We run and repair bench instruments for contract laboratories, and our mixed stock of single pumps costs too much bench space and service time.
We want one multi-channel laboratory syringe pump that infuses from four syringes at once.

1. We need 1,000 a year. Price aim: 400 euros each, ex works.
2. It takes four syringes of 10 microlitres to 10 mL: barrels 6.5 to 17 mm across, flanges to 30 mm, thumb rests to 18 mm. All four run at the same speed.
3. One syringe can be changed without loosening the others.
4. Travel is 140 mm, speed 0.005 to 130 mm/min, and thrust 90 N, shared evenly by the plungers.
5. On a blocked line it stops and raises an alarm. Total thrust must stay below 200 N.
6. When power fails, back pressure must not move the plungers.
7. For loading, the user moves the drive by hand in seconds. The user can also set an end of travel that holds against the stalled drive even if the electronics fail.
8. Bench space is 310 mm wide by 280 mm deep, without plugs; syringes may overhang one end. Height is at most 215 mm with everything open, and mass at most 5 kg.
9. Mains is 100 to 240 V through an IEC C14 inlet. Our controllers use a nine-pin D port and RS485. Staff set the pump at its own panel in gloves.
10. Saline gets spilt. Drips on top must not reach mains wiring.
11. We pay for repairs. The drive part meant to wear must be changed at the bench with a hex key, with the case closed.
12. The maker is a sheet-metal and machining shop. It can mould pieces up to 60 mm across, but nothing the size of a case. Two people do final assembly.

# The design

**What 90 N and 140 mm ask for**

All four plungers move at one speed, so one drive is enough. Four drives would need four motors and screws, which the 400 euro aim rules out. The rated load is 90 N. Each freshly greased pump is set to stall at 130 N. Running in may raise that to an estimated 185 N, close to the 200 N limit, and I size the structure for 185 N.

The clear span between the fixed blocks follows from the travel: 140 mm, 0.5 mm overrun, a 25 mm pusher, an 8 mm stop collar and 6.5 mm in hand make 180 mm. With a 20 mm end block and a 70 mm syringe holder, the mechanism is 270 mm long. Two 5 mm cheeks make the case 280 mm wide.

**Where the motor goes**

A motor in line behind the holder adds at least its own 40 mm. That makes 320 mm, over the 310 mm limit. To fit it in with its 24 mm shaft, the holder would have to shrink from 70 to 36 mm, half the support for the barrels. The motor therefore hangs under the deck and drives the screw through a toothed belt, which rises into a pocket in the holder. Pulleys of 20 and 40 teeth halve the speed. The belt leans 15 degrees, so sliding the motor bracket sideways tensions it.

**A screw that holds without power**

A ball screw has less friction, but it can be driven backwards, needs a brake and costs more. A rolled M10 x 1 thread has a lead angle of about 2 degrees against a friction angle of about 10 degrees greased, so it locks itself. A sixteenth-step moves the pusher 1 mm / (2 x 200 x 16) = 0.16 micrometres. At 0.005 mm/min that is one step every 1.9 s. Top speed is 130 rpm at the screw and 260 rpm at the motor.

At 130 N the nut bears about 152 N, since the guides take some 22 N. With friction of 0.15, the thread needs 152 N x 4.7 mm x tan 11.8° = 0.15 N m. The bush behind the screw adds 152 N x tan 30° x 0.15 x 5 mm = 0.07 N m. The motor then gives about 0.11 N m, or 0.12 with belt losses. A NEMA 17 motor of 0.4 N m at 1.2 A, capped at 0.38 A, gives about 0.13 N m at standstill and a little less when turning. A trimmer sets each greased pump to stall at 130 N against a force gauge.

**Taking the thrust inside one block**

The barrel flanges bear on the holder's face, and the screw's bearings sit in the same block. Infusing puts the screw in tension, so the thrust closes through the holder and not through the sheet-metal deck. A matched pair of angular-contact bearings takes thrust both ways. A 4 mm steel retainer clamps their outer rings with about 650 N, against the 216 N that may pull on it once the screw has run in. A small ball bearing supports the far end.

**Guiding a wide pusher on a short base**

Two 6 mm ground rods stand 102 mm apart, level with the screw. The plungers of 10 mL syringes press 25 mm higher. At 185 N and mid-travel, each rod takes 185 x 25 / 2 = 2,310 N mm. Its slope is 2,310 x 180 / (12 x 206,000 x 63.6) = 0.0026 rad, or 0.07 mm at the plungers. Near the end block it would reach about 0.2 mm if the rods could tilt freely in their seats.

The price of a short pusher is friction under uneven load. If one outer plunger takes everything, 57 mm off centre, the guides' outer ends are only 25 mm apart. With friction of 0.1 they then absorb at most about (57 + 25) x 2 x 0.1 / 25 = 0.66 of the plunger's thrust, which leaves at least 152 / 1.66 = 92 N.

**Freeing the pusher by hand**

A closed nut would have to be wound back. The pusher therefore carries a brass half nut, which a crank under a knob slides 4 mm off the screw in half a turn. The crank stands at dead centre when engaged, so thrust cannot open it, and a sprung pin holds the knob at either stop. A bronze half shell backs the screw opposite the nut.

Brass is the wearing part. The nut leaves through the pusher's back face, under a cover with two hex-socket screws.

**Four syringes, four clamps**

One common clamp would loosen all the barrels together. Instead, each lies in a 90 degree V groove under its own M5 hand screw with an acetal tip. The screws sit in a T-shaped bar on one central post, so the outer barrels lift out sideways; posts at the ends would block that. An inner barrel is drawn out toward the pusher. With 200 N on both its screws, an arm sees 200 x (49 + 18) / 270 = 50 MPa at its root, against a yield strength of about 240 MPa.

A 6.5 mm barrel lies low in its groove, and its flange may still be 30 mm wide. The grooves start 24 mm above the deck, which puts that barrel's axis 13 + 4.6 = 17.6 mm above the guide rods. On an outer channel this leaves √(6² + 17.6²) - 3 = 15.6 mm from the axis to the rod; with grooves 1 mm lower, a flange over 29 mm would meet it. The bearing retainer has its corners cut by 7 mm, which leaves (26 + 17.6 - 21.5) / √2 = 15.6 mm on an inner channel. With whole corners it would meet a flange over 21 mm. All four are cut, so that it fits either way up.

The settable end of travel is a slit steel collar on the front rod. At 1 N m on its M3 screw it holds an estimated 600 N.

**A case without a large mould**

The maker cannot mould a case, and a bought-in tool would burden 1,000 a year. The cover is 1.5 mm steel, laser-cut and folded, with pressed cheeks welded to its ends. A 1 mm folded base closes it and forms the rear panel. All are powder-coated.

Holder, pusher, end block and clamp bar are milled from 6061. In the first three, the bores for screw and rods are made in one set-up so that they stay parallel. The screw's ends, its bush and the collar are turned. The small moulded pieces are the dial, 42 mm across, the knobs and the tips. Motor, belt, pulleys, ball bearings, PTFE-lined guide bushes, supply and display are bought.

**Panel, wiring and spills**

Snap-dome keys lie under a formed polyester film. Digit pads are 13 x 12 mm on an 18 x 15 mm grid, for gloves. A slotted disc on the motor's rear shaft shows whether the motor follows its steps.

Nothing electric is on the pusher, so no cable moves. Leads between cover and base have tied loops, which let the base come 140 mm clear. A foam gasket rings every deck opening under the holder, because mains wires run below it.

**Building and servicing it**

Pusher, clamp bar and screw with bearings are built as units on the bench and joined to the holder. The rods stand on the floors of their seats and set the span. The rear rod lies in slots and is locked where the pusher puts it. The whole mechanism drops on the deck and is screwed from inside. Motor unit, panel and base with electronics follow. The belt and motor are reached by taking off the base.

**Check against the brief**

1. Volume and price: not costed; this must be done before release, guard included. One motor, a rolled screw and a folded case serve the aim.
2. Syringes: met. The clamps reach a 6.5 mm barrel, and 30 mm flanges fit the 31 mm groove spacing. Even on a 6.5 mm barrel such a flange clears the guide rod and the bearing retainer by 0.6 mm. The 18 mm thumb rest of a 10 mL syringe stands 1 mm above the pusher, and on an outer channel it overhangs the pusher's end by 5 mm, though its axis is covered.
3. Single change: met. For an inner syringe beside a clamped one, the pusher goes fully back, the needle comes off, and the barrel is drawn back 80 mm and lifted out.
4. Travel: met, 140.5 mm as set and 147 mm with the collar at the holder. Top speed: met by calculation. 90 N: to be tested with the trimmer set to 130 N, also under uneven load; it stands only if the weakest syringe fitted can bear it alone, which is 90 N / 196 mm² = 0.46 MPa in a 10 mL one. Smoothness at 0.005 mm/min: to be tested. The nut has 0.15 mm end play, so the user must first jog the pusher up to the plungers.
5. Thrust limit: not shown. The sum gives 130 N when set and up to 185 N later, but on assumed friction; if the guides ease too, it nears the nut's 216 N. Pumps must be run in before the trimmer is set, or the rise be measured and the setting lowered to suit. One blocked 10 mL syringe could see up to 185 N / 196 mm² = 0.9 MPa. The user therefore enters the weakest syringe fitted at the panel, and the controller lowers the motor current to what that can bear alone; pressure tests must find these limits, and they may cost thrust. If friction falls from 0.15 to 0.10, the low end for greased steel on brass, the screw needs 0.99 instead of 1.41 N mm per newton. A pump set to 180 N would then stall at 180 x 1.41 / 0.99 = 256 N, over the limit. Set to 130 N, it stalls at 130 x 1.41 / 0.99 = 185 N. Freshly greased, it still gives 92 N under uneven load; a dry screw would fall short of 90 N, so a greasing interval must be worked out. Stop and alarm: to be tested. One disc slot is 0.025 mm of travel, so at the slowest speed the alarm takes 5 minutes from the stall, and each 0.1 mm that line and stoppers give before it adds 20. A quicker way to sense a blockage must be worked out.
6. Power failure: met, by the thread: 2 degrees of lead against 6.6 of friction even when run in.
7. Hand loading: met, with half a turn of the knob and one slide. Collar: 600 N estimated against 185 N; to be tested. Should the current cap itself fail, the driver's 2 A could give up to 185 x 2 / 0.38 = 974 N, well over that estimate: a second current limit or a stronger collar is needed. It stops the pusher on one side only, so a stall on it yaws the pusher by an estimated 0.4 mm at the rear plunger.
8. Size, without the guard: met, at 280 x 254 mm and 193 mm high with the clamps raised. Mass: 4.5 kg estimated, also without it; to be weighed.
9. Inlet and ports: met, with a C14 inlet, a 100 to 240 V supply, a DE-9 socket and two RS485 headers. Gloved use: to be tested.
10. Spills: to be tested. The openings under the end block and the dial have no gasket; no mains wiring lies below them. Saline can also seep past the screw's bearings and the clamp post into the belt pocket, above mains wires; both places need seals, which aren't in the model yet.
11. Repair: met for the half nut.
12. Maker: moulded sizes met; assembly time to be measured.

Guarding is missed. The gap between pusher and holder is open and closes with up to 185 N at 2.2 mm/s. There is no emergency stop beyond the run key and the mains switch. A clear lift-off guard must cover the pusher's travel, with a switch that cuts the motor driver when it is off; it adds cost and must stay under 215 mm.

Still to be worked out are a place for the switch where spills can't reach it, its wiring to the driver, and the guard's shape round the plungers and over the release knob, whose top is at 146 mm. The model below lacks the guard and its switch. It must not be released without them.

design.py (build123d, millimetres) builds the pieces and their assembly, and ends with product, the parts list, where each made piece names the folder of its shop programs. Its other words: bodies: what moves as one, the first standing still; joins: how the copies of a body hold; joints: a tree, each at 0 in the pose drawn; after: joints that move first; holds_by: the pair that keeps a setting, or hand, or load; stops: copies that meet at the end of a range; loops: pins that close a linkage; couples: gears, screws, belts and cables; followers: pushed along until they touch; springs: their two ends; cables: drawn only; order: each copy with the way it comes from, and how far; show: about six seconds of the product at work; comes_out: pulls right out; along: threaded on before the wire is fixed; pushed: stays until it is moved on; yearly: how many are made in a year; spec: the ratings, loads, sizes and flows of such a product; drives: what moves each axis; tools: tool points with their payload. Part 1 of 3:

FILE: design.py
"""Four-channel infusion syringe pump: a stepper turns a lead screw through a belt, and a half nut drives one pusher against four plungers."""
from math import asin, cos, degrees, hypot, radians, sin, sqrt, tan

from build123d import *


# ---------------------------------------------------------------- case
CASE_W, CASE_D, CASE_H = 280, 250, 78
FOOT_D, FOOT_H = 20, 6
FOOT_X, FOOT_Y = 115, 98
BASE_T, BASE_R, BASE_LIP, BASE_GAP = 1, 1, 10, 0.5
COVER_T, COVER_R = 1.5, 2
LIP_H, CONSOLE_RUN, CONSOLE_ANGLE, STEP_LEAN = 29, 97, 16, 15
COVER_FLANGE = 16
CHEEK_T, CHEEK_DEPTH, CHEEK_R = 1.2, 5, 3
PANEL_MARGIN, PANEL_DEPTH, PANEL_R, PANEL_SLOPE = 11, 0.6, 4, 60

FRONT, REAR = -CASE_D / 2, CASE_D / 2
BASE_TOP = FOOT_H + BASE_T
LIP_Z, DECK_Z = BASE_TOP + LIP_H, BASE_TOP + CASE_H
STEP_Y, STEP_Z = FRONT + CONSOLE_RUN, LIP_Z + CONSOLE_RUN * tan(radians(CONSOLE_ANGLE))
DECK_Y = STEP_Y + (DECK_Z - STEP_Z) * tan(radians(STEP_LEAN))
SIDE = [(FRONT, BASE_TOP), (REAR, BASE_TOP), (REAR, DECK_Z), (DECK_Y, DECK_Z), (STEP_Y, STEP_Z), (FRONT, LIP_Z)]
COVER_W = CASE_W - 2 * CHEEK_DEPTH
BASE_W = COVER_W - 2 * BASE_GAP
BASE_FRONT, WALL_Y, WALL_TOP = FRONT + 4.5, REAR - COVER_T, DECK_Z - 4
BASE_LIP_Y, RELIEF = (-104, 104), 2
CASE_SCREW_X, CASE_SCREW_IN, CASE_SLOT_L = (-95, 0, 95), 10.5, 4.6  # the slots take up the scatter of the bends
FEET = [(i * FOOT_X, j * FOOT_Y) for j in (-1, 1) for i in (-1, 1)]
FRONT_SCREWS = [(x, FRONT + CASE_SCREW_IN) for x in CASE_SCREW_X]
REAR_SCREWS = [(x, DECK_Z - CASE_SCREW_IN) for x in CASE_SCREW_X]
VENT_W, VENT_L = 3, 24
FLOOR_VENTS = [(-45 + 8 * k, -8) for k in range(7)]
WALL_VENTS = [(-100 + 8 * k, 50) for k in range(16)]

# ---------------------------------------------------------------- console: u along x, v up the slope from the front edge
CONSOLE = Plane((0, FRONT, LIP_Z), x_dir=(1, 0, 0), z_dir=(0, -sin(radians(CONSOLE_ANGLE)), cos(radians(CONSOLE_ANGLE))))
OVERLAY_W, OVERLAY_H, OVERLAY_V = 240, 72, 51.5
OVERLAY_T = 0.254  # 10 mil, the thinnest film that can be formed here
MEMBRANE_T, DOME_D = 0.6, 6  # each key lies on a 1.6 N snap dome of the membrane switch, and clicks after 0.2 at about 3.2 N
TAIL_AT, TAIL, TAIL_SLOT = (-26, 61), (0.2, 23, 4), (7, 28)  # the membrane seals the slot that its tail and plug pass
OVERLAY_RADII = (12, 3, 31, 2)  # front left, front right, rear right, rear left
WINDOW_AT, WINDOW = (-72.5, 49), (70, 38)
PANE, PANE_T, PANE_PLAY = (76, 44), 1.5, 0.4
KEY, KEY_R, KEY_RISE, KEY_SLOPE = (13, 12), 1.8, 0.5, 0.7
KEY_SKIN = OVERLAY_T * (hypot(KEY_RISE, KEY_SLOPE) - KEY_SLOPE) / KEY_RISE
KEY_U, KEY_V, KEY_PITCH_U, KEY_PITCH_V, JOG_PITCH = -11.5, 28.5, 18, 15, 15
COMMAND_U, COMMAND_W, COMMAND_CLEAR = 43.5, 38, 30.5
DIAL_AT, DIAL_D, DIAL_H, DIAL_GAP, DIAL_WALL, DIAL_RIBS = (87, 56), 42, 4.7, 0.75, 2, 72
DIMPLE_AT, DIMPLE_D, DIMPLE_DEPTH = (-12.5, 1), 11, 0.7
DIAL_SKIRT, DIAL_HUB_WALL, DIAL_HUB_DROP, DIAL_PRESS, DIAL_BLEND, DIAL_HOLE = 1.4, 1.1, 3.5, 0.09, 0.5, 12
DIAL_W = MEMBRANE_T + OVERLAY_T + DIAL_GAP
KEY_ROWS = [KEY_V + k * KEY_PITCH_V for k in range(4)]
DIGIT_KEYS = [(KEY_U + k * KEY_PITCH_U, v) for v in KEY_ROWS for k in range(3)]
JOG_KEYS = [(COMMAND_U + k * JOG_PITCH, KEY_V) for k in range(2)]
COMMAND_KEYS = [(COMMAND_U + 3, v) for v in KEY_ROWS[1:]]
KEYS = DIGIT_KEYS + JOG_KEYS + COMMAND_KEYS
BUSH_D, BUSH_L = 6, 10  # threaded bushes, stud-welded through a template
LCD_BOARD, LCD_HOLES, LCD_BEZEL = (93, 70), (88, 64), (78, 51, 9.5)  # 128 x 64 module
LCD_PINS, LCD_PIN_ROW, LCD_PIN_HOLE = 20, (-8.4, 32.5), 1.1  # the module's one row of pins, from its middle
LCD_SCREWS = [(WINDOW_AT[0] + i * LCD_HOLES[0] / 2, WINDOW_AT[1] + j * LCD_HOLES[1] / 2) for i in (-1, 1) for j in (-1, 1)]
PCB_T, PCB_HOLE, PCB_R = 1.6, 3.2, 2
LOOSE_HOLE = 3.5  # for M3 on welded bushes and across bends
PANEL_BOARD, PANEL_BOARD_AT = (60, 60), (76, 48)
PANEL_SCREWS = [(u, v) for u in (64, 101) for v in (24, 72)]
PANEL_HEADER_AT, KEYPAD_HEADER_AT, KEYPAD_WAYS = (53, 33), (53, TAIL_AT[1]), 9
LCD_HEADER_AT = (WINDOW_AT[0] + LCD_PIN_ROW[0], WINDOW_AT[1] + LCD_PIN_ROW[1])
BOARD_FACE = -COVER_T - BUSH_L
ENCODER_SHAFT_D, ENCODER_H, ENCODER_TEETH, ENCODER_KNURL_L = 6, 15, 20, 6  # EC11
ENCODER_LUGS, ENCODER_LUG = 11.2, (2.8, 1.5)

# ---------------------------------------------------------------- drive: y and z from the lead screw's axis
AXIS_Y, AXIS_H = 52, 11
AXIS_Z = DECK_Z + AXIS_H
SPAN_FROM, SPAN_TO = -115, 65
STROKE, STROKE_LEFT, OVERRUN = 140, 101, 0.5
RATED, STALL, PEAK = 90, 130, 185  # thrust at the pusher's face, N: rated, at the stall when set, and at the stall once run in
ROD_D, ROD_PLAY, ROD_Y = 6, 0.01, 51  # g6 shafting
ROD_SEAT, ROD_END = 14, 0.8  # both rods stand on the flat floors of their seats, and so set the span
ROD_SCREW_IN, ROD_SLOT = 9, (6.5, 6.04)  # the rear rod lies in slots, and is locked through the deck where the pusher sets it
ROD_SCREWS = [(x, i * ROD_Y) for x in (SPAN_TO + ROD_SCREW_IN, SPAN_FROM - ROD_SCREW_IN) for i in (-1, 1)]
LEAD_IN, EDGE, REAM_RUNOUT = 0.5, 0.4, 0.6
END_T, END_W, END_H, END_R = 20, 122, 20, 7
END_SCREW_Y, END_SLOT_L, FAR_SEAT = 28, 5.5, 10  # slots in the deck let the end block lie where the rods put it
PUSHER_T, PUSHER_H, PUSHER_R, PUSHER_GAP = 25, 43, 8, 1
PUSHER_X = SPAN_FROM + OVERRUN + STROKE_LEFT + PUSHER_T / 2
PUSHER_FACE = PUSHER_X + PUSHER_T / 2
PUSHER_LOW = PUSHER_GAP - AXIS_H
PUSHER_TOP = PUSHER_LOW + PUSHER_H
GUIDE_D, GUIDE_L, GUIDE_FLANGE, GUIDE_SPOT_D = 8, 8, (12, 1), 12.5  # two PTFE-lined bushes on each rod, pressed in to their flanges
GUIDE_PRESS, GUIDE_PLAY = 0.03, 0.04  # after pressing, each pair is burnished in line to 6.04
STEADY_D, STEADY_PLAY, STEADY_PRESS, STEADY_EDGE = 13, 0.1, 0.05, 0.3  # the bush that backs the screw opposite the nut
STEADY_L, STEADY_RING, STEADY_CLEAR_D = 20, 3.8, 11  # a half shell behind its ring, pressed in to a shoulder
HOLDER_L, HOLDER_W, HOLDER_H, RIM_H, GROOVE_H = 70, 138, 40, 34, 24  # a 30 mm flange on a 6.5 mm barrel clears rod and retainer by 0.6
GROOVE_Y = (-57, -26, 26, 57)
HOLDER_SCREWS = [(x, y) for x in (10, 60) for y in (-58, 58)]
HOLDER_DOWELS = [(60, y) for y in (-46, 46)]
BRACKET_SCREWS = [(x, y) for x in (28, 48) for y in (-30, 30)]
WELL_FROM, WELL_TO, WELL_W, WELL_H, WELL_R = 17.5, 55, 36, 27, 5.5  # pulley pocket
SEAL_IN, SEAL_R, SEAL_GROOVE, GASKET = 4, 4, (5, 0.7), (4, 1)  # a foam gasket, squeezed 30%, rings every opening under the holder
SHOULDER_BORE = 14.5
RETAINER, RETAINER_CORNER, RETAINER_T, RETAINER_SCREW_Y = (36, 21), 7, 4, 13  # its screws, at 0.2 N m, clamp the outer rings with 650 N
BAR_X, BAR_W, BAR_L, BAR_T, POST_W, POST_H, BAR_R = 18.5, 20, 130, 9, 16, 17.5, 1.5
POST_SCREW_X, POST_DOWEL_X, POST_COUNTERBORE = 4.5, -6, (9.5, 5.5)
DOWEL_D, DOWEL_L, DOWEL_OUT, DOWEL_PLAY = 3, 10, 3.5, 0.03
DOWEL_SEAT_D = 2.98  # reamed under size, so that the holder grips each ISO 2338 m6 dowel
BAR_Z = HOLDER_H - AXIS_H

SCREW_D, LEAD = 10, 1  # M10 x 1, lead
JOURNAL_D, FAR_PRESS, NECK_D, NECK_L = 6, 0.005, 8, 6.5
# A matched pair of angular-contact bearings, face to face, takes the thrust either way: 216 N at the highest stall, of 700 N allowed
FIXED_BEARING, FAR_BEARING = (6, 9.6, 17, 6), (6, 8.2, 13, 5)  # 706AC and 686: bore, inner ring, outside, width
BEARING_PROUD = 0.6  # even the narrowest pair of ISO 492 stands out of its seat, so that the retainer clamps it on the floor and closes its ground-in preload
SPACER_D, SPACER_L, SPACER_PLAY, SPACER_EDGE = 9.5, 4, 0.2, 0.3
SHOULDER_X, FIXED_SEAT = SPAN_TO - BEARING_PROUD, 2 * FIXED_BEARING[3] - BEARING_PROUD
LOCK_PITCH, LOCK_RUNOUT, LOCKNUT_H, PULLEY_SEAT_D, PULLEY_SEAT_L, SPANNER_FLATS = 0.75, 1.5, 5.2, 5, 14, (7, 5)
RELIEF_AT, RELIEF_W, RELIEF_D = 2.2, 0.9, 8.6  # the groove at the far end of the thread
CENTRE_D = 2  # centre hole
PULLEY_L, PULLEY_HUB_L, PULLEY_FLANGE_T = 16, 7.5, 0.8
BELT_PITCH, BELT_W, BELT_T, BELT_CORD = 2, 6, 0.6, 0.25  # GT2
SCREW_TEETH, MOTOR_TEETH, BELT_CENTRES = 40, 20, 49.6  # a belt of 160
BELT_LEAN, BELT_SLACK, BELT_TAKE_UP = 15, 6, 3  # the belt leans, so that sliding the motor bracket sideways tensions it
SCREW_HUB_D, SCREW_FLANGE_D, MOTOR_HUB_D = 18, 28, 16
FLAT_DEPTH, FLAT_L = 0.5, 6
THREAD_FROM = SPAN_FROM + 1.5
FAR_END = THREAD_FROM - NECK_L - FAR_BEARING[3] + 1
FLATS_X = FAR_END + FAR_BEARING[3] + 0.5 + SPANNER_FLATS[1] / 2
LOCKNUT_X = SHOULDER_X + 2 * FIXED_BEARING[3] + SPACER_L
PULLEY_X = LOCKNUT_X + LOCKNUT_H
SCREW_END = PULLEY_X + PULLEY_SEAT_L
SET_SCREW_X = PULLEY_X + PULLEY_HUB_L / 2
BELT_X = PULLEY_X + (PULLEY_HUB_L + PULLEY_L) / 2

# The knob's crank carries the half nut in and out. Engaged, it stands at dead centre and holds the nut in mesh without pressing it on the screw
SLOT_W, SLOT_FROM, SLOT_TO, SLOT_TOP, SLOT_R = 17, -1.5, 40.5, 7, 3.5  # the half nut's pocket, open to the pusher's back face
LID_Y, LID_TOP, LID_PLAY, LID_SCREWS = (-18, 43), 18, 0.3, [(-12, 0), (20, 12)]
LID_T = (PUSHER_T - SLOT_W) / 2
NUT_FROM, NUT_TO, NUT_PLAY, NUT_FLOAT, NUT_R = 2, 36, 0.15, 0.2, 4
CAM_Y = 31
CAM_D, CAM_THROW, CAM_END, CAM_SHAFT_D, CAM_PLAY, CAM_END_PLAY = 5.5, 2, -5, 10, 0.04, 0.2
YOKE_Y, YOKE_W, NUT_TRAVEL = CAM_Y - CAM_THROW, CAM_D + CAM_PLAY, 2 * CAM_THROW
YOKE_FLOOR = (CAM_D + NUT_PLAY) / 2  # the thrust seats the nut on the pocket's wall, not on the crank
TANG = (8.4, 2.4, 8.4)  # a sprung pin bears on this blade of the cam shaft, and snaps the knob to either stop
DETENT_Z, DETENT_D, DETENT_L, DETENT_FLOOR, DETENT_BORE, DETENT_EDGE = 19, 8, 13, 3, 6.3, 0.3
DETENT_Y, DETENT_LIFT = CAM_Y + TANG[1] / 2, (TANG[0] - TANG[1]) / 2
PLUG_D, PLUG_L, PLUG_THREAD, PLUG_DRILLED = 10, 10, 12.5, 15  # the set screw behind the spring, flush with the pusher's rear end
SPRING_D, SPRING_WIRE, SPRING_COILS, SPRING_FREE = 6, 0.9, 10, 22  # 30 N at the stops, which holds the knob with 0.11 N m
SPRING_L = END_W / 2 - PLUG_L - DETENT_Y - DETENT_FLOOR
KNOB_D, KNOB_TOP_D, KNOB_H, KNOB_FLUTES, KNOB_GAP = 15, 13, 16, 12, 0.5
STEM_D, STEM_L, GLUE_GAP, KNOB_LEAD = 4, 10, 0.05, 0.3  # the stem passes through the clamp bar's thread from below
KNURL_D, KNURL_L = 3.6, 7  # the blank: knurled, it grows to 3.9, and the plain stem under it centres the knob
COLLAR_D, COLLAR_L, COLLAR_PLAY = 16, 8, 0.03
COLLAR_SLIT, COLLAR_RELIEF, COLLAR_TURN = 1, 5.5, 35  # the slit runs on past the bore, and points below the front
COLLAR_SCREW_AT, COLLAR_SEAT, COLLAR_COUNTERBORE = 5.3, 2.8, 5.8  # M3 across the slit; at 1 N m the collar holds some 600 N on the oiled rod
COLLAR_TRAVEL = SPAN_TO - PUSHER_FACE - COLLAR_L
CLAMP_D, CLAMP_L, CLAMP_NECK = 5, 34.5, (3.8, 1.2)  # M5
TIP_D, TIP_TOP_D, TIP_H, TIP_RIM = 8.5, 6, 5.5, 1.5
SPIGOT_D, SPIGOT_L, CLAMP_FOOT_T = 3, 4.5, 1.5

MOTOR_X, MOTOR_SIDE, MOTOR_L, MOTOR_HOLES, MOTOR_PILOT = 81, 42.3, 40, 31, 22  # NEMA 17
MOTOR_SHAFT_D, MOTOR_SHAFT_L, MOTOR_TAIL_L = 5, 24, 20
MOTOR_ASIDE = BELT_CENTRES * sin(radians(BELT_LEAN))
MOTOR_Y, MOTOR_Z = AXIS_Y - MOTOR_ASIDE, AXIS_Z - BELT_CENTRES * cos(radians(BELT_LEAN))
MOTOR_SCREWS = [(i * MOTOR_HOLES / 2, j * MOTOR_HOLES / 2) for i in (-1, 1) for j in (-1, 1)]
BRACKET_T, BRACKET_R, BRACKET_W, BRACKET_FACE_W, BRACKET_REACH = 2, 2, 82, 44, 39
BRACKET_TOP, BRACKET_LOW, BRACKET_SHOULDER = DECK_Z - COVER_T - MOTOR_Z, -24, 23
BRACKET_Y = MOTOR_ASIDE + (BELT_TAKE_UP - BELT_SLACK) / 2
FORK_FROM, FORK_W, WING_W, WING_L = 11, 39, 14, 96
DISC_D, DISC_T, DISC_BORE, DISC_SLOTS, DISC_SLOT, DISC_TRACK = 38, 0.5, 8, 20, (4, 2), 15.5
HUB_D, HUB_L, HUB_STAKE, HUB_PLAY, HUB_EDGE = 14, 8, (9, 0.6), 0.03, 0.3
DISC_X = MOTOR_X - MOTOR_L - 18
SENSOR_HOLES, SENSOR_EAR = 19, 4
SENSOR_SLEEVE, SENSOR_WAY = (4.5, 3), 5  # its lead leaves in a sleeve through the wing, on the side away from the disc

# ---------------------------------------------------------------- 10 mL syringes, with 21 G needles on a 6% Luer cone
BARREL_D, BARREL_BORE, BARREL_L, BARREL_FLOOR = 17, 15.8, 79, 1
FLANGE, FLANGE_T, FLANGE_TURN = (30, 20), 1.8, 40
THUMB_D, THUMB_T, THUMB_GAP, RIB_T, STOPPER_L = 18, 1.5, 0.2, 1, 7
LUER_D, LUER_L, NEEDLE_HUB_AT, NEEDLE_HUB_L, NEEDLE_D, NEEDLE_BORE, NEEDLE_L = 4.5, 9, 3, 19, 0.8, 0.5, 39
HUB_RIB_T, HUB_RIB_FROM = 0.6, 9
NEEDLE_X = SPAN_TO + BARREL_L + NEEDLE_HUB_AT + NEEDLE_HUB_L
SYRINGE_Z = GROOVE_H - AXIS_H + BARREL_D / sqrt(2)
INFUSED = STROKE - STROKE_LEFT
THUMB_X = PUSHER_FACE + THUMB_GAP
PLUNGER_L = SPAN_TO + BARREL_L - BARREL_FLOOR - INFUSED - THUMB_X - STOPPER_L
CLAMP_Z = SYRINGE_Z + BARREL_D / 2 + TIP_H
CLAMP_LIFT = BAR_Z + POST_H - CLAMP_Z
PLUNGER_OUT = BARREL_L - BARREL_FLOOR + FLANGE_T - INFUSED

# ---------------------------------------------------------------- electrics
WALL = Plane((0, WALL_Y, 0), x_dir=(1, 0, 0), z_dir=(0, -1, 0))  # the rear panel's outer face, seen from inside
INLET_AT, INLET_BODY, INLET_SCREW_X = (85, 42), (27, 31, 20), 20  # IEC 60320 C14
INLET_TABS = {"live": (7, -6), "neutral": (-7, -6), "earth": (0, 8)}
SWITCH_AT, SWITCH_BODY, SWITCH_TAB_Y = (122, 42), (12.7, 19, 11), 3.5
TAB, RECEPTACLE_L, CUTOUT_PLAY = (4.8, 0.8), 16, 0.4  # 4.8 mm push-on tabs
SUPPLY_AT, SUPPLY, SUPPLY_HOLES, TERMINAL_PITCH = (54, -14.5), (78, 51, 28), 55, 9.5
TERMINALS, TERMINALS_Z, SHIELD_T, SHIELD_EAVE, SHIELD_BARB = (14, 49, 12), 4, 1, 3, 0.5  # the terminal block and its cover
SUPPLY_SCREWS = [(SUPPLY_AT[0] + i * SUPPLY_HOLES / 2, SUPPLY_AT[1]) for i in (-1, 1)]
EARTH_STUDS, COVER_EARTH_AT, LUG_T = [(100, 72), (-114, -12)], (-114, -12), 0.8  # the inlet's stud, and two for the cover's strap, far from the drive
CLIP, CLIP_MOUTH, CLIP_FOOT = (25, 12, 7), (20, 4.2), 1.5
DECK_CLIPS = [(-92, 45, 0), (-45, -6, 90)]  # x, y, turn: both ribbons, then the panel board's alone
FLOOR_CLIPS = [(119, 32, 0), (0, -58, 90)]  # mains wires, 24 V wires
TIE_MOUNT, TIE_LOOP, TIE_BAND = (12.5, 12.5, 3), 4.6, (2.5, 1)
DECK_TIES = [(-94, 10, 0), (15, 110, 0), (-100, 112, 0)]  # x, y, turn: sensor lead, then motor lead
FLOOR_TIES = [(122, 56, 90), (-22, 14, 90)]  # live and neutral, 24 V wires
WING_TIE_X, WALL_TIE_AT = -8, (-113, 45)  # sensor lead, motor lead
MAIN_BOARD, MAIN_BOARD_X, STANDOFF_L, BOARD_EDGE_GAP = (120, 90), -65, 8, 0.4
MAIN_BOARD_Y = WALL_Y - BASE_T - BOARD_EDGE_GAP - MAIN_BOARD[1] / 2
MAIN_BOARD_Z = FOOT_H + STANDOFF_L
MAIN_SCREWS = [(x, y) for x in (-55, 2, 55) for y in (-40, 34)]
PORT_X, PORT_H, PORT_JACKS, PORT_CUTOUT = -26, 6.3, 25, (19.5, 11)  # DE-9
PORT_PINS_Y = MAIN_BOARD[1] / 2 + BOARD_EDGE_GAP - 9.5
BUS_X, BUS = (20, 38), (12.8, 9.2, 7.3)  # 3.81 mm terminal headers
WIRE_PITCH, CONTACT_GRIP = 2.5, 0.04  # JST XH
PIN_PITCH, PIN_HEADER, PIN_LATCH = 2.54, (5.1, 12, 1.2), (7.6, 1.5, 5)  # Molex SL: width, height and wall of the shroud, and the hood of its latch
POWER_HEADER_AT, MOTOR_HEADER_AT, SENSOR_HEADER_AT = (43, -39), (47, 17.5), (-42, -24)
DISPLAY_HEADER_AT, RIBBON_HEADER_AT = (-54.5, -3), (-33, -37)

# ---------------------------------------------------------------- standard parts, by thread
PITCH = {3: 0.5, 4: 0.7, 5: 0.8, 10: 1.5}
CLEARANCE = {3: 3.4, 4: 4.5, 5: 5.5}
TAPPED = {3: 7, 4: 10, 5: 11}  # length of a blind thread; its drill goes four pitches deeper
CAP_HEAD = {3: (5.5, 2.5), 4: (7, 3), 5: (8.5, 4)}  # ISO 4762: head, key
PAN_HEAD = {3: (5.6, 2.4), 4: (8, 3.1)}  # ISO 7045: across, high
SUNK_HEAD = 6.72  # ISO 10642 M3
NUT = {3: (5.5, 2.4), 4: (7, 3.2), 6: (10, LOCKNUT_H)}  # across flats, high
CLINCH = {3: (4.2, 6.3, 1.5), 4: (5.4, 7.9, 2)}  # shank, body, height

UP = (Align.CENTER, Align.CENTER, Align.MIN)
DOWN = (Align.CENTER, Align.CENTER, Align.MAX)
X, Y, Z = Vector(1, 0, 0), Vector(0, 1, 0), Vector(0, 0, 1)


def facing(point, way, across=None):
    """A place whose z points that way."""
    return Plane(Vector(point), x_dir=across or (Y if abs(way.X) > 0.5 else X), z_dir=way).location


def bore(d, depth, lead=LEAD_IN):
    """A hole with a lead-in, down from each current place."""
    Cylinder(d / 2, depth, align=DOWN, mode=Mode.SUBTRACT)
    if lead:
        Cone(d / 2, d / 2 + lead, lead, align=DOWN, mode=Mode.SUBTRACT)


def tapped(d):
    """A blind tapped hole with its drilled run-out."""
    bore(d, TAPPED[d], 0.2)
    bore(d - PITCH[d], TAPPED[d] + 4 * PITCH[d], 0)


def reamed(d, depth, lead=LEAD_IN):
    """A blind reamed hole with its drilled run-out."""
    bore(d, depth, lead)
    bore(round(d - 0.2, 1), depth + REAM_RUNOUT, 0)


def turned(outline, axis=Axis.Z):
    """Revolves a half section: (radius, z) about Z, or (x, radius) about X."""
    with BuildSketch(Plane.XZ) as section:
        Polygon(*outline, align=None)
    revolve(section.sketch, axis=axis)


def through(sketch, plane, depth):
    """Cuts a flat pattern that far to both sides of a plane."""
    extrude(plane * sketch, amount=depth, both=True, mode=Mode.SUBTRACT)


def sunk(sketch, plane, depth, lead=0):
    """A pocket with that outline, down from a plane, with a lead-in."""
    extrude(plane * sketch, amount=depth, dir=-plane.z_dir, mode=Mode.SUBTRACT)
    if lead:
        extrude(plane.offset(-lead) * sketch, amount=lead, taper=-45, mode=Mode.SUBTRACT)


# ================================================================ case
def side_outline(inset=0):
    with BuildSketch() as outline:
        Polygon(*SIDE, align=None)
        for corner in SIDE:
            fillet(outline.vertices().sort_by_distance(corner)[0], COVER_R + COVER_T * (corner != (STEP_Y, STEP_Z)))
        if inset:
            offset(amount=-inset)
    return outline.sketch


def side_panel(inset=0):
    with BuildSketch() as panel:
        Polygon(*SIDE, align=None)
        offset(amount=-PANEL_MARGIN - inset, kind=Kind.INTERSECTION)
        fillet(panel.vertices(), PANEL_R - inset)
    return panel.sketch


def cheek_form(skin=0, beyond=0):
    """The solid under the cheek's outer face, or under a face that lies skin below it."""
    top = CHEEK_DEPTH - skin
    with BuildPart() as form:
        extrude(Plane.XY.offset(-beyond) * side_outline(skin), amount=top + beyond, dir=Z)
        fillet(form.edges().group_by(Axis.Z)[-1], CHEEK_R - skin)
        shift = -skin * tan(radians(90 - PANEL_SLOPE) / 2)
        run = PANEL_DEPTH * tan(radians(PANEL_SLOPE))
        loft([Plane.XY.offset(top) * side_panel(shift), Plane.XY.offset(top - PANEL_DEPTH) * side_panel(shift + run)], ruled=True, mode=Mode.SUBTRACT)
    return form.part


def make_right_cheek():
    with BuildPart() as cheek:
        add(cheek_form())
        add(cheek_form(CHEEK_T, 1), mode=Mode.SUBTRACT)
    return cheek.part


def make_left_cheek():
    with BuildPart() as cheek:
        add(mirror(make_right_cheek(), Plane.YZ, mode=Mode.PRIVATE))
    return cheek.part


def console_cutouts():
    with BuildSketch() as cutouts:
        with Locations(WINDOW_AT):
            RectangleRounded(PANE[0] + PANE_PLAY, PANE[1] + PANE_PLAY, 1)
        with Locations(TAIL_AT):
            RectangleRounded(*TAIL_SLOT, 2)
        with Locations(DIAL_AT):
            Circle(DIAL_HOLE / 2)
    return cutouts.sketch


def deck_cutouts():
    with BuildSketch() as cutouts:
        with Locations((SPAN_TO, AXIS_Y)):
            with Locations(((WELL_FROM + WELL_TO) / 2, 0)):
                RectangleRounded(WELL_TO - WELL_FROM, WELL_W, WELL_R)
            with Locations(*HOLDER_SCREWS, *BRACKET_SCREWS):
                Circle(CLEARANCE[4] / 2)
            with Locations(*HOLDER_DOWELS):
                Circle(DOWEL_D / 2 + 0.15)
        with Locations(*[(SPAN_FROM - END_T / 2, AXIS_Y + i * END_SCREW_Y) for i in (-1, 1)]):
            SlotOverall(END_SLOT_L, CLEARANCE[4])
        with Locations(*[(x, AXIS_Y + y) for x, y in ROD_SCREWS]):
            Circle(CLEARANCE[4] / 2)  # for the rods' set screws and their key
    return cutouts.sketch


def round_holes(places, d):
    with BuildSketch() as holes:
        with Locations(*places):
            Circle(d / 2)
    return holes.sketch


def case_slots(places):
    with BuildSketch() as slots:
        with Locations(*places):
            SlotOverall(CASE_SLOT_L, CLEARANCE[3], rotation=90)
    return slots.sketch


def make_cover():
    with BuildPart() as cover:
        with BuildSketch(Plane.YZ):
            add(side_outline())
            add(side_outline(COVER_T), mode=Mode.SUBTRACT)
            with Locations((FRONT + COVER_FLANGE, BASE_TOP - 1)):
                Rectangle(CASE_D, 2 * COVER_T, align=Align.MIN, mode=Mode.SUBTRACT)
            with Locations((REAR + 1, DECK_Z - COVER_FLANGE)):
                Rectangle(COVER_FLANGE, CASE_H, align=Align.MAX, mode=Mode.SUBTRACT)
        extrude(amount=COVER_W / 2, both=True)
        through(console_cutouts(), CONSOLE, COVER_T)
        through(deck_cutouts(), Plane.XY.offset(DECK_Z), COVER_T)
        through(round_holes(FRONT_SCREWS, CLINCH[3][0]), Plane.XY.offset(BASE_TOP), COVER_T)
        through(case_slots(REAR_SCREWS), WALL, COVER_T)
    return cover.part


def floor_cutouts():
    with BuildSketch() as cutouts:
        add(case_slots(FRONT_SCREWS))
        with Locations(*SUPPLY_SCREWS):
            Circle(CLEARANCE[3] / 2)
        with Locations(*FEET):
            Circle(CLINCH[4][0] / 2)
        with Locations(*[(MAIN_BOARD_X + x, MAIN_BOARD_Y + y) for x, y in MAIN_SCREWS]):
            Circle(CLINCH[3][0] / 2)
        with Locations(*EARTH_STUDS):
            Circle(4 / 2)
        with Locations(*FLOOR_VENTS):
            SlotOverall(VENT_L, VENT_W, rotation=90)
    return cutouts.sketch


def wall_cutouts():
    board_top = MAIN_BOARD_Z + PCB_T
    with BuildSketch() as cutouts:
        with Locations(*REAR_SCREWS, *[(INLET_AT[0] + i * INLET_SCREW_X, INLET_AT[1]) for i in (-1, 1)]):
            Circle(CLINCH[3][0] / 2)
        with Locations(INLET_AT):
            RectangleRounded(INLET_BODY[0] + CUTOUT_PLAY, INLET_BODY[1] + CUTOUT_PLAY, 2)
        with Locations(SWITCH_AT):
            Rectangle(SWITCH_BODY[0] + CUTOUT_PLAY / 2, SWITCH_BODY[1] + CUTOUT_PLAY / 2)
        with Locations((MAIN_BOARD_X + PORT_X, board_top + PORT_H)):
            RectangleRounded(*PORT_CUTOUT, 3)
            with GridLocations(PORT_JACKS, 0, 2, 1):
                Circle(LOOSE_HOLE / 2)
        with Locations(*[(MAIN_BOARD_X + x, board_top + BUS[2] / 2) for x in BUS_X]):
            RectangleRounded(BUS[0] + 1.4, BUS[2] + 1.4, 1)
        with Locations(*WALL_VENTS):
            SlotOverall(VENT_L, VENT_W, rotation=90)
    return cutouts.sketch


def angle_section(long_leg, short_leg, t, r):
    """A bent corner: its outer faces lie along +x and +y."""
    with BuildSketch() as section:
        Polygon((0, 0), (long_leg, 0), (long_leg, t), (t, t), (t, short_leg), (0, short_leg), align=None)
        fillet(section.vertices().sort_by_distance((0, 0))[0], r + t)
        fillet(section.vertices().sort_by_distance((t, t))[0], r)
    return section.sketch


def make_base():
    """Floor and rear panel in one."""
    near, far = BASE_LIP_Y
    notch = BASE_T + BASE_R + 1
    with BuildPart() as base:
        floor = Plane((BASE_W / 2, WALL_Y, FOOT_H), x_dir=-Y, z_dir=-X)
        extrude(floor * angle_section(WALL_Y - BASE_FRONT, WALL_TOP - FOOT_H, BASE_T, BASE_R), amount=BASE_W, dir=-X)
        with Locations(*[(i * BASE_W / 2, (near + far) / 2, FOOT_H) for i in (-1, 1)]):
            Box(2 * notch, far - near + 2 * RELIEF, BASE_T, align=UP, mode=Mode.SUBTRACT)
        side = Plane((-BASE_W / 2, far, FOOT_H), x_dir=X, z_dir=-Y)
        lip = extrude(side * angle_section(notch, BASE_LIP, BASE_T, BASE_R), amount=far - near, dir=-Y)
        mirror(lip, Plane.YZ)
        through(floor_cutouts(), Plane.XY.offset(FOOT_H), BASE_T)
        through(wall_cutouts(), WALL, BASE_T)
    return base.part


# ================================================================ console
def key_pads(inset=0):
    with BuildSketch() as pads:
        with Locations(*[(COMMAND_U + (COMMAND_W - KEY[0]) / 2, v) for v in KEY_ROWS[1:]]):
            Rectangle(COMMAND_W - 2 * inset, KEY[1] - 2 * inset)
        with Locations(DIAL_AT):
            Circle(COMMAND_CLEAR + inset, mode=Mode.SUBTRACT)
        with Locations(*DIGIT_KEYS, *JOG_KEYS):
            Rectangle(KEY[0] - 2 * inset, KEY[1] - 2 * inset)
        fillet(pads.vertices(), KEY_R - inset)
    return pads.sketch


def embossed(level, inset):
    """The raised keys on a face at that level."""
    feet, crowns = Plane.XY.offset(level) * key_pads(inset), Plane.XY.offset(level + KEY_RISE) * key_pads(inset + KEY_SLOPE)
    return [loft([foot, crowns.faces().sort_by_distance(foot.center())[0]], ruled=True, mode=Mode.PRIVATE) for foot in feet.faces()]


def overlay_outline():
    with BuildSketch() as outline:
        with Locations((0, OVERLAY_V)):
            Rectangle(OVERLAY_W, OVERLAY_H)
        for (i, j), radius in zip(((-1, -1), (1, -1), (1, 1), (-1, 1)), OVERLAY_RADII):
            fillet(outline.vertices().sort_by_distance((i * OVERLAY_W / 2, OVERLAY_V + j * OVERLAY_H / 2))[0], radius)
        with Locations(WINDOW_AT):
            RectangleRounded(*WINDOW, 1, mode=Mode.SUBTRACT)
        with Locations(DIAL_AT):
            Circle(DIAL_HOLE / 2, mode=Mode.SUBTRACT)
    return outline.sketch


def make_overlay():
    with BuildPart() as overlay:
        extrude(overlay_outline(), amount=OVERLAY_T, dir=Z)
        add(embossed(OVERLAY_T, 0))
        add(embossed(0, KEY_SKIN), mode=Mode.SUBTRACT)
    return overlay.part


def make_pane():
    with BuildPart() as pane:
        with BuildSketch():
            RectangleRounded(*PANE, 1)
        extrude(amount=PANE_T)
    return pane.part


def make_dial():
    r, rim, ceiling = DIAL_D / 2, DIAL_H - 1.2, DIAL_H - DIAL_WALL
    ball = (DIMPLE_D**2 / 4 + DIMPLE_DEPTH**2) / (2 * DIMPLE_DEPTH)
    hub, shaft_end = ENCODER_SHAFT_D / 2 + DIAL_HUB_WALL, BOARD_FACE + ENCODER_H - DIAL_W
    with BuildPart() as dial:
        Cone(r, r - 0.2, DIAL_H, align=UP)
        fillet(dial.edges().sort_by(Axis.Z)[-1], DIAL_H - rim)
        with PolarLocations(r + 0.1, DIAL_RIBS, 180 / DIAL_RIBS):
            Cone(0.5, 0.7, DIAL_H, align=UP, mode=Mode.SUBTRACT)
        Cone(r - DIAL_SKIRT, r - DIAL_SKIRT - 0.2, ceiling, align=UP, mode=Mode.SUBTRACT)
        with Locations((0, 0, ceiling)):
            Cone(hub - 0.1, hub + 0.1, ceiling + DIAL_HUB_DROP, align=DOWN)
        fillet(dial.edges().filter_by(lambda e: abs(e.center().Z - ceiling) < 0.01), DIAL_BLEND)
        with Locations(facing((0, 0, -DIAL_HUB_DROP), -Z)):
            bore(ENCODER_SHAFT_D - DIAL_PRESS, DIAL_HUB_DROP + shaft_end, 0.3)
            bore(ENCODER_SHAFT_D - 1.5, DIAL_HUB_DROP + ceiling, 0)
        with Locations((*DIMPLE_AT, DIAL_H - DIMPLE_DEPTH + ball)):
            Sphere(ball, rotation=(90, 0, 0), mode=Mode.SUBTRACT)
    return dial.part


def bare_board(size, holes, d=PCB_HOLE):
    with BuildPart() as board:
        with BuildSketch():
            RectangleRounded(*size, PCB_R)
            with Locations(*holes):
                Circle(d / 2, mode=Mode.SUBTRACT)
        extrude(amount=PCB_T)
    return board.part


def make_panel_board():
    with BuildPart() as panel:
        add(bare_board(PANEL_BOARD, [(u - PANEL_BOARD_AT[0], v - PANEL_BOARD_AT[1]) for u, v in PANEL_SCREWS], LOOSE_HOLE))
        with BuildSketch():
            with Locations(Vector(DIAL_AT) - Vector(PANEL_BOARD_AT)):
                with GridLocations(0, ENCODER_LUGS, 1, 2):
                    SlotOverall(*ENCODER_LUG)
        extrude(amount=PCB_T, mode=Mode.SUBTRACT)
    return panel.part


def make_main_board():
    return bare_board(MAIN_BOARD, MAIN_SCREWS + [(PORT_X + i * PORT_JACKS / 2, PORT_PINS_Y) for i in (-1, 1)])


# ================================================================ blocks
def block_section(low, height, radius):
    with BuildSketch() as section:
        with Locations((0, low)):
            Rectangle(END_W, height, align=(Align.CENTER, Align.MIN))
        fillet(section.vertices().group_by(Axis.Y)[-1], radius)
    return section.sketch


def rod_slot():
    with BuildSketch() as slot:
        with Locations((ROD_Y, 0)):
            SlotOverall(*ROD_SLOT)
    return slot.sketch


def rod_seats(way):
    """A reamed seat and a slot in the face x = 0, which looks that way, each with a flat floor and a set screw from below."""
    with Locations(facing((0, -ROD_Y, 0), way)):
        reamed(ROD_D, ROD_SEAT - REAM_RUNOUT)
    sunk(rod_slot(), Plane((0, 0, 0), x_dir=Y, z_dir=way), ROD_SEAT, LEAD_IN)
    with Locations(*[facing((-way.X * ROD_SCREW_IN, i * ROD_Y, -AXIS_H), -Z) for i in (-1, 1)]):
        bore(4, AXIS_H, 0.2)


def make_end_block():
    with BuildPart() as block:
        extrude(Plane.YZ * block_section(-AXIS_H, END_H, END_R), amount=END_T, dir=-X)
        chamfer(block.edges().group_by(Axis.X)[0] + block.edges().group_by(Axis.X)[-1], EDGE)
        rod_seats(X)
        with Locations(facing((0, 0, 0), X)):
            bore(FAR_BEARING[2], FAR_SEAT)
        with Locations(*[facing((-END_T / 2, i * END_SCREW_Y, -AXIS_H), -Z) for i in (-1, 1)]):
            tapped(4)
    return block.part


def nut_pocket():
    with BuildSketch() as pocket:
        with Locations(((SLOT_FROM + SLOT_TO) / 2, 0)):
            RectangleRounded(SLOT_TO - SLOT_FROM, 2 * SLOT_TOP, SLOT_R)
    return pocket.sketch


def lid_section(low, inset=0):
    with BuildSketch() as section:
        with Locations((LID_Y[0] + inset, low)):
            RectangleRounded(LID_Y[1] - LID_Y[0] - 2 * inset, LID_TOP - inset - low, SLOT_R, align=Align.MIN)
    return section.sketch


def make_pusher():
    back = Plane((-PUSHER_T / 2, 0, 0), x_dir=Y, z_dir=X)
    with BuildPart() as pusher:
        extrude(Plane.YZ * block_section(PUSHER_LOW, PUSHER_H, PUSHER_R), amount=PUSHER_T / 2, both=True)
        chamfer(pusher.edges().group_by(Axis.X)[0] + pusher.edges().group_by(Axis.X)[-1], EDGE)
        for way in (X, -X):
            with Locations(*[facing((way.X * PUSHER_T / 2, i * ROD_Y, 0), way) for i in (-1, 1)]):
                bore(GUIDE_SPOT_D, GUIDE_FLANGE[1], 0)
                with Locations((0, 0, -GUIDE_FLANGE[1])):
                    bore(GUIDE_D, PUSHER_T)
        with Locations(facing(X * PUSHER_T / 2, X)):
            bore(STEADY_D, STEADY_L)
            bore(STEADY_CLEAR_D, PUSHER_T, 0)
        extrude(back * lid_section(PUSHER_LOW - SLOT_R), amount=LID_T, dir=X, mode=Mode.SUBTRACT)
        sunk(nut_pocket(), Plane((-SLOT_W / 2, 0, 0), x_dir=Y, z_dir=-X), SLOT_W, EDGE)
        with Locations(*[facing((-SLOT_W / 2, y, z), -X) for y, z in LID_SCREWS]):
            tapped(3)
        with Locations((0, CAM_Y, PUSHER_TOP)):
            bore(CAM_SHAFT_D, PUSHER_TOP)
        with Locations(facing((0, END_W / 2, DETENT_Z), Y)):
            bore(PLUG_D, PLUG_THREAD)
            bore(PLUG_D - PITCH[PLUG_D], PLUG_DRILLED, 0)
            bore(DETENT_D, END_W / 2 - CAM_Y, 0)
    return pusher.part


def seal_outline(grow=0):
    """The gasket's middle line under the holder, or a line that far outside it."""
    with BuildSketch() as outline:
        with Locations((HOLDER_L / 2, 0)):
            RectangleRounded(HOLDER_L + 2 * (grow - SEAL_IN), HOLDER_W + 2 * (grow - SEAL_IN), SEAL_R + grow)
    return outline.sketch


def seal_band(width):
    with BuildSketch() as band:
        add(seal_outline(width / 2))
        add(seal_outline(-width / 2), mode=Mode.SUBTRACT)
    return band.sketch


def make_gasket():
    with BuildPart() as gasket:
        extrude(seal_band(GASKET[0]), amount=GASKET[1], dir=Z)
    return gasket.part


def holder_section():
    """Four 90 degree grooves between low rims, and a raised land for the clamp bar."""
    low, apex, rim, land = -AXIS_H, GROOVE_H - AXIS_H, RIM_H - AXIS_H, HOLDER_H - AXIS_H
    inner, outer = GROOVE_Y[2:]
    half = [(HOLDER_W / 2, low), (HOLDER_W / 2, rim), (outer + rim - apex, rim), (outer, apex), (outer - rim + apex, rim),
            (inner + rim - apex, rim), (inner, apex), (inner - land + apex, land)]
    return half + [(-y, z) for y, z in reversed(half)]


def make_holder():
    with BuildPart() as holder:
        with BuildSketch(Plane.YZ):
            Polygon(*holder_section(), align=None)
        extrude(amount=HOLDER_L)
        with BuildSketch(Plane.XY.offset(-AXIS_H)):
            with Locations(((WELL_FROM + WELL_TO) / 2, 0)):
                RectangleRounded(WELL_TO - WELL_FROM, WELL_W, WELL_R)
        extrude(amount=WELL_H, mode=Mode.SUBTRACT)
        through(seal_band(SEAL_GROOVE[0]), Plane.XY.offset(-AXIS_H), SEAL_GROOVE[1])
        with Locations(facing((0, 0, 0), -X)):
            bore(FIXED_BEARING[2], FIXED_SEAT)
            bore(SHOULDER_BORE, WELL_FROM + 1, 0)
        with Locations(*[facing((0, i * RETAINER_SCREW_Y, 0), -X) for i in (-1, 1)]):
            tapped(3)
        rod_seats(-X)
        with Locations(*[facing((x, y, -AXIS_H), -Z) for x, y in HOLDER_SCREWS + BRACKET_SCREWS]):
            tapped(4)
        with Locations(*[facing((x, y, -AXIS_H), -Z) for x, y in HOLDER_DOWELS]):
            reamed(DOWEL_SEAT_D, DOWEL_L - DOWEL_OUT, 0.3)
        with Locations((BAR_X + POST_SCREW_X, 0, BAR_Z)):
            bore(CLEARANCE[5], HOLDER_H, 0.3)
        with Locations(facing((BAR_X + POST_SCREW_X, 0, WELL_H - AXIS_H), -Z)):
            bore(*POST_COUNTERBORE, 0)
        with Locations((BAR_X + POST_DOWEL_X, 0, BAR_Z)):
            reamed(DOWEL_SEAT_D, DOWEL_L - DOWEL_OUT, 0.3)
    return holder.part


def make_clamp_bar():
    with BuildPart() as bar:
        with BuildSketch(Plane.YZ) as tee:
            Rectangle(POST_W, POST_H, align=(Align.CENTER, Align.MIN))
            with Locations((0, POST_H)):
                Rectangle(BAR_L, BAR_T, align=(Align.CENTER, Align.MIN))
            fillet(tee.vertices().filter_by(lambda v: abs(v.X) < POST_W and v.Y > 1), BAR_R)
        extrude(amount=BAR_W / 2, both=True)
        fillet(bar.edges().filter_by(Axis.Z).filter_by(lambda e: abs(e.center().Y) > POST_W), BAR_R)
        chamfer(bar.edges().group_by(Axis.Z)[-1], EDGE)
        with Locations(*[(0, y, POST_H + BAR_T) for y in GROOVE_Y]):
            bore(CLAMP_D, BAR_T)
        with Locations(facing((POST_SCREW_X, 0, 0), -Z)):
            tapped(5)
        with Locations(facing((POST_DOWEL_X, 0, 0), -Z)):
            reamed(DOWEL_D + DOWEL_PLAY, DOWEL_OUT + 1, 0.3)
    return bar.part


# ================================================================ screw, nut and clamps
def make_guide_rod():
    with BuildPart() as rod:
        Cylinder((ROD_D - ROD_PLAY) / 2, SPAN_TO - SPAN_FROM + 2 * ROD_SEAT, align=UP)
        chamfer(rod.edges().filter_by(GeomType.CIRCLE), ROD_END)
    return rod.part


def make_lead_screw():
    j, f, n, r, p, c = JOURNAL_D / 2, (JOURNAL_D + FAR_PRESS) / 2, NECK_D / 2, SCREW_D / 2, PULLEY_SEAT_D / 2, LEAD_IN
    shoulder, groove = FAR_END + FAR_BEARING[3], THREAD_FROM + RELIEF_AT
    with BuildPart() as screw:
        turned([(FAR_END, 0), (FAR_END, f - c), (FAR_END + c, f), (shoulder, f), (shoulder, n), (THREAD_FROM, n), (THREAD_FROM + r - n, r),
                (groove, r), (groove, RELIEF_D / 2), (groove + RELIEF_W, RELIEF_D / 2), (groove + RELIEF_W, r), (SHOULDER_X - c, r), (SHOULDER_X, r - c), (SHOULDER_X, j),
                (PULLEY_X - j + p, j), (PULLEY_X, p), (SCREW_END - c, p), (SCREW_END, p - c), (SCREW_END, 0)], Axis.X)
        with Locations(facing((SET_SCREW_X, 0, FLAT_DEPTH - p), -Z)):
            Box(FLAT_L, JOURNAL_D, j, align=UP, mode=Mode.SUBTRACT)  # for the pulley's set screw
        with Locations(*[facing((FLATS_X, 0, way.Z * SPANNER_FLATS[0] / 2), way) for way in (Z, -Z)]):
            Box(SPANNER_FLATS[1], NECK_D, n, align=UP, mode=Mode.SUBTRACT)  # to hold the screw against its locknut
    return screw.part


def retainer_outline():
    with BuildSketch() as outline:
        Rectangle(*RETAINER)
        chamfer(outline.vertices(), RETAINER_CORNER)  # room for wide flanges; all four, so that it fits either way up
        Circle(SHOULDER_BORE / 2, mode=Mode.SUBTRACT)
        with GridLocations(2 * RETAINER_SCREW_Y, 0, 2, 1):
            Circle(CLEARANCE[3] / 2, mode=Mode.SUBTRACT)
    return outline.sketch


def make_retainer():
    with BuildPart() as plate:
        extrude(retainer_outline(), amount=RETAINER_T)
    return plate.part


def sleeve(outside, inside, length, edge=0):
    with BuildPart() as tube:
        Cylinder(outside / 2, length, align=UP)
        Cylinder(inside / 2, length, align=UP, mode=Mode.SUBTRACT)
        if edge:
            chamfer(tube.edges().filter_by(GeomType.CIRCLE), edge)
    return tube.part


def make_spacer():
    return sleeve(SPACER_D, JOURNAL_D + SPACER_PLAY, SPACER_L, SPACER_EDGE)


def make_screw_bush():
    with BuildPart() as bush:
        add(sleeve(STEADY_D + STEADY_PRESS, SCREW_D + STEADY_PLAY, STEADY_L, STEADY_EDGE))
        with Locations((0, 0, STEADY_RING)):
            Box(STEADY_D, 2 * STEADY_D, STEADY_L, align=(Align.MIN, Align.CENTER, Align.MIN), mode=Mode.SUBTRACT)
    return bush.part


def nut_outline():
    with BuildSketch() as outline:
        with Locations(((NUT_FROM + NUT_TO) / 2, 0)):
            Rectangle(NUT_TO - NUT_FROM, 2 * SLOT_TOP - NUT_FLOAT)
        fillet(outline.vertices().group_by(Axis.X)[-1], NUT_R)
        fillet(outline.vertices().group_by(Axis.X)[0], 1)
    return outline.sketch

def make_half_nut():
    """Open toward the screw, so that it slides out backward once it is freed. The floor of its yoke stops the crank at both dead centres."""
    side, half, c = (SLOT_W - NUT_PLAY) / 2, YOKE_W / 2, LEAD_IN
    with BuildPart() as nut:
        extrude(Plane.YZ * nut_outline(), amount=side, both=True)
        chamfer(nut.edges().group_by(Axis.X)[0] + nut.edges().group_by(Axis.X)[-1], EDGE)
        with BuildSketch() as yoke:
            with Locations((0, YOKE_Y)):
                Polygon((-YOKE_FLOOR, -half), (side - c, -half), (side, -half - c), (side, half + c), (side - c, half), (-YOKE_FLOOR, half), align=None)
        extrude(amount=SLOT_TOP, both=True, mode=Mode.SUBTRACT)
        through(round_holes([(0, 0)], SCREW_D), Plane.YZ, SLOT_W)
    return nut.part


def make_nut_spring():
    return sleeve(SPRING_D, SPRING_D - 2 * SPRING_WIRE, SPRING_L)


def make_detent_pin():
    """A cup for the spring. Its nose, between the cam shaft's two journals, also keeps that in."""
    with BuildPart() as pin:
        Cylinder((DETENT_D - CAM_PLAY) / 2, DETENT_L, align=UP)
        chamfer(pin.edges().filter_by(GeomType.CIRCLE), DETENT_EDGE)
        with Locations((0, 0, DETENT_L)):
            bore(DETENT_BORE, DETENT_L - DETENT_FLOOR, 0.2)
    return pin.part


def nut_cover_outline():
    """Its notch lets it lift off the screw."""
    with BuildSketch() as outline:
        add(lid_section(PUSHER_LOW + LID_PLAY, LID_PLAY))
        with Locations((0, PUSHER_LOW)):
            SlotCenterToCenter(-2 * PUSHER_LOW, STEADY_CLEAR_D, rotation=90, mode=Mode.SUBTRACT)
    return outline.sketch


def make_nut_cover():
    with BuildPart() as lid:
        extrude(nut_cover_outline(), amount=LID_T, dir=Z)
        with Locations(*[facing((y, z, 0), -Z) for y, z in LID_SCREWS]):
            bore(CLEARANCE[3], LID_T, (SUNK_HEAD - CLEARANCE[3]) / 2)
    return lid.part


def stem(foot):
    """The half section of a knob's stem, from that height up."""
    r, k, top = STEM_D / 2, KNURL_D / 2, foot + STEM_L
    return [(r, foot), (r, top - KNURL_L - r + k), (k, top - KNURL_L), (k, top - LEAD_IN), (k - LEAD_IN, top), (0, top)]


def tang_outline():
    with BuildSketch() as outline:
        SlotOverall(*TANG[:2])
    return outline.sketch


def make_cam_shaft():
    """From below: crank pin, journal, the detent's blade, journal and stem."""
    r, low, seat = (CAM_SHAFT_D - CAM_PLAY) / 2, SLOT_TOP + CAM_END_PLAY, PUSHER_TOP + KNOB_GAP
    with BuildPart() as cam:
        with Locations((0, -CAM_THROW, CAM_END)):
            Cylinder(CAM_D / 2, low - CAM_END, align=UP)
        chamfer(cam.edges().sort_by(Axis.Z)[0], LEAD_IN)
        turned([(0, low), (r, low), (r, seat), *stem(seat)])
        with BuildSketch(Plane.XY.offset(DETENT_Z)):
            Circle(CAM_SHAFT_D)
            add(tang_outline(), mode=Mode.SUBTRACT)
        extrude(amount=TANG[2] / 2, both=True, mode=Mode.SUBTRACT)
    return cam.part


def make_collar():
    """A one-piece clamp collar: a cap screw draws its slit shut."""
    seat = (COLLAR_SCREW_AT, -COLLAR_SEAT, COLLAR_L / 2)
    with BuildPart() as collar:
        add(sleeve(COLLAR_D, ROD_D + COLLAR_PLAY, COLLAR_L, LEAD_IN))
        with Locations((-COLLAR_RELIEF, 0, 0)):
            Box(COLLAR_D, COLLAR_SLIT, COLLAR_L, align=(Align.MIN, Align.CENTER, Align.MIN), mode=Mode.SUBTRACT)
        with Locations(facing(seat, Y)):
            bore(COLLAR_COUNTERBORE, COLLAR_D / 2, 0)
        with Locations(facing(seat, -Y)):
            bore(CLEARANCE[3], COLLAR_SEAT, 0)
            bore(3, COLLAR_D, 0)
    return collar.part


def make_clamp_screw():
    """From below: foot, spigot, neck, thread and the knob's stem."""
    r, s, n, neck, foot = CLAMP_D / 2, SPIGOT_D / 2, CLAMP_NECK[0] / 2, CLAMP_NECK[1], CLAMP_FOOT_T - SPIGOT_L
    seat = CLAMP_L + KNOB_LEAD
    with BuildPart() as screw:
        turned([(0, -SPIGOT_L), (r, -SPIGOT_L), (r, foot), (s, foot), (s, 0), (n, 0), (n, neck), (r, neck + r - n),
                (r, seat - r + STEM_D / 2), (STEM_D / 2, seat), *stem(CLAMP_L)[1:]])
    return screw.part


def make_knob():
    lean = degrees(asin((KNOB_D - KNOB_TOP_D) / 2 / hypot(KNOB_H, (KNOB_D - KNOB_TOP_D) / 2)))
    with BuildPart() as knob:
        Cone(KNOB_D / 2, KNOB_TOP_D / 2, KNOB_H, align=UP)
        fillet(knob.edges().sort_by(Axis.Z)[-1], 0.8)
        with PolarLocations(KNOB_D / 2 + 1.3, KNOB_FLUTES, 15):
            Cylinder(1.5, 3 * KNOB_H, rotation=(0, -lean, 0), mode=Mode.SUBTRACT)
        with Locations(facing((0, 0, 0), -Z)):
            bore(STEM_D + GLUE_GAP, STEM_L + 0.5, KNOB_LEAD)
    return knob.part


def make_tip():
    r, top, s, f, sole = TIP_D / 2, TIP_TOP_D / 2, SPIGOT_D / 2, CLAMP_D / 2, TIP_H - SPIGOT_L
    with BuildPart() as tip:
        turned([(0, 0), (r, 0), (r - 0.1, TIP_RIM), (top + 0.1, TIP_RIM + 1), (top, TIP_H),
                (s, TIP_H), (s, sole + CLAMP_FOOT_T), (f, sole + CLAMP_FOOT_T), (f, sole), (0, sole)])
    return tip.part


# ================================================================ motor bracket and code wheel
def bracket_face_cutouts():
    """The slot for the motor's pilot is open below, so that the motor comes out with its code wheel on and the fork stays set."""
    with BuildSketch() as cutouts:
        with Locations((0, BRACKET_LOW)):
            SlotCenterToCenter(-2 * BRACKET_LOW, MOTOR_PILOT + 0.3, rotation=90)
        with Locations(*MOTOR_SCREWS):
            Circle(CLEARANCE[3] / 2)
    return cutouts.sketch


def bracket_top_cutouts():
    """Slid to the rear, the belt has 2.4 of slack and slips on. It is then drawn to the front with 8 N, for 15 N a strand, and screwed tight from below."""
    with BuildSketch() as cutouts:
        with Locations((FORK_FROM + BRACKET_REACH / 2, BRACKET_Y)):
            RectangleRounded(BRACKET_REACH, FORK_W, 3)
        with Locations(*[(SPAN_TO + x - MOTOR_X, BRACKET_Y + y) for x, y in BRACKET_SCREWS]):
            SlotCenterToCenter(BELT_SLACK + BELT_TAKE_UP, CLEARANCE[4], rotation=90)
    return cutouts.sketch


def bracket_wing_cutouts():
    with BuildSketch() as cutouts:
        with Locations((DISC_X - MOTOR_X, 0)):
            Circle(SENSOR_WAY / 2)
            with GridLocations(SENSOR_HOLES, 0, 2, 1):
                Circle(CLEARANCE[3] / 2)
    return cutouts.sketch


def make_motor_bracket():
    """Its origin is the middle of the motor's face. The wing carries the optical fork."""
    t, r, edge = BRACKET_T, BRACKET_R, BRACKET_FACE_W / 2
    with BuildPart() as bracket:
        top = Plane((0, BRACKET_Y - BRACKET_W / 2, BRACKET_TOP), x_dir=X, z_dir=Y)
        extrude(top * angle_section(BRACKET_REACH, BRACKET_TOP - BRACKET_SHOULDER, t, r), amount=BRACKET_W, dir=Y)
        with Locations((0, 0, BRACKET_LOW)):
            Box(t, BRACKET_FACE_W, BRACKET_SHOULDER - BRACKET_LOW, align=(Align.MIN, Align.CENTER, Align.MIN))
        wing = Plane((t, -edge - r - t, WING_W / 2), x_dir=-X, z_dir=-Z)
        extrude(wing * angle_section(WING_L + t, r + t + 1, t, r), amount=WING_W, dir=-Z)
        through(bracket_face_cutouts(), Plane.YZ, t)
        through(bracket_top_cutouts(), Plane.XY.offset(BRACKET_TOP), t)
        through(bracket_wing_cutouts(), Plane.XZ.offset(edge + r), t)
    return bracket.part


def disc_outline():
    with BuildSketch() as outline:
        Circle(DISC_D / 2)
        Circle(DISC_BORE / 2 + 0.05, mode=Mode.SUBTRACT)
        with PolarLocations(DISC_TRACK, DISC_SLOTS):
            Rectangle(*DISC_SLOT, mode=Mode.SUBTRACT)
    return outline.sketch


def make_code_disc():
    with BuildPart() as disc:
        extrude(disc_outline(), amount=DISC_T)
    return disc.part


def make_code_hub(staked=True):
    """Its collar is staked over the disc; before that it is a straight tube of the same volume."""
    b, r, c, e = (MOTOR_SHAFT_D + HUB_PLAY) / 2, HUB_D / 2, DISC_BORE / 2, HUB_EDGE
    head, high = HUB_STAKE[0] / 2, HUB_STAKE[1]
    top = DISC_T + (high if staked else high * (head**2 - b**2) / (c**2 - b**2))
    collar = [(c, DISC_T), (head, DISC_T), (head, top)] if staked else [(c, top)]
    with BuildPart() as hub:
        turned([(b, e - HUB_L), (b + e, -HUB_L), (r - e, -HUB_L), (r, e - HUB_L), (r, 0), (c, 0), *collar, (b, top)])
        with Locations(facing((0, r, -HUB_L / 2), Y)):
            bore(3, r, 0)
    return hub.part
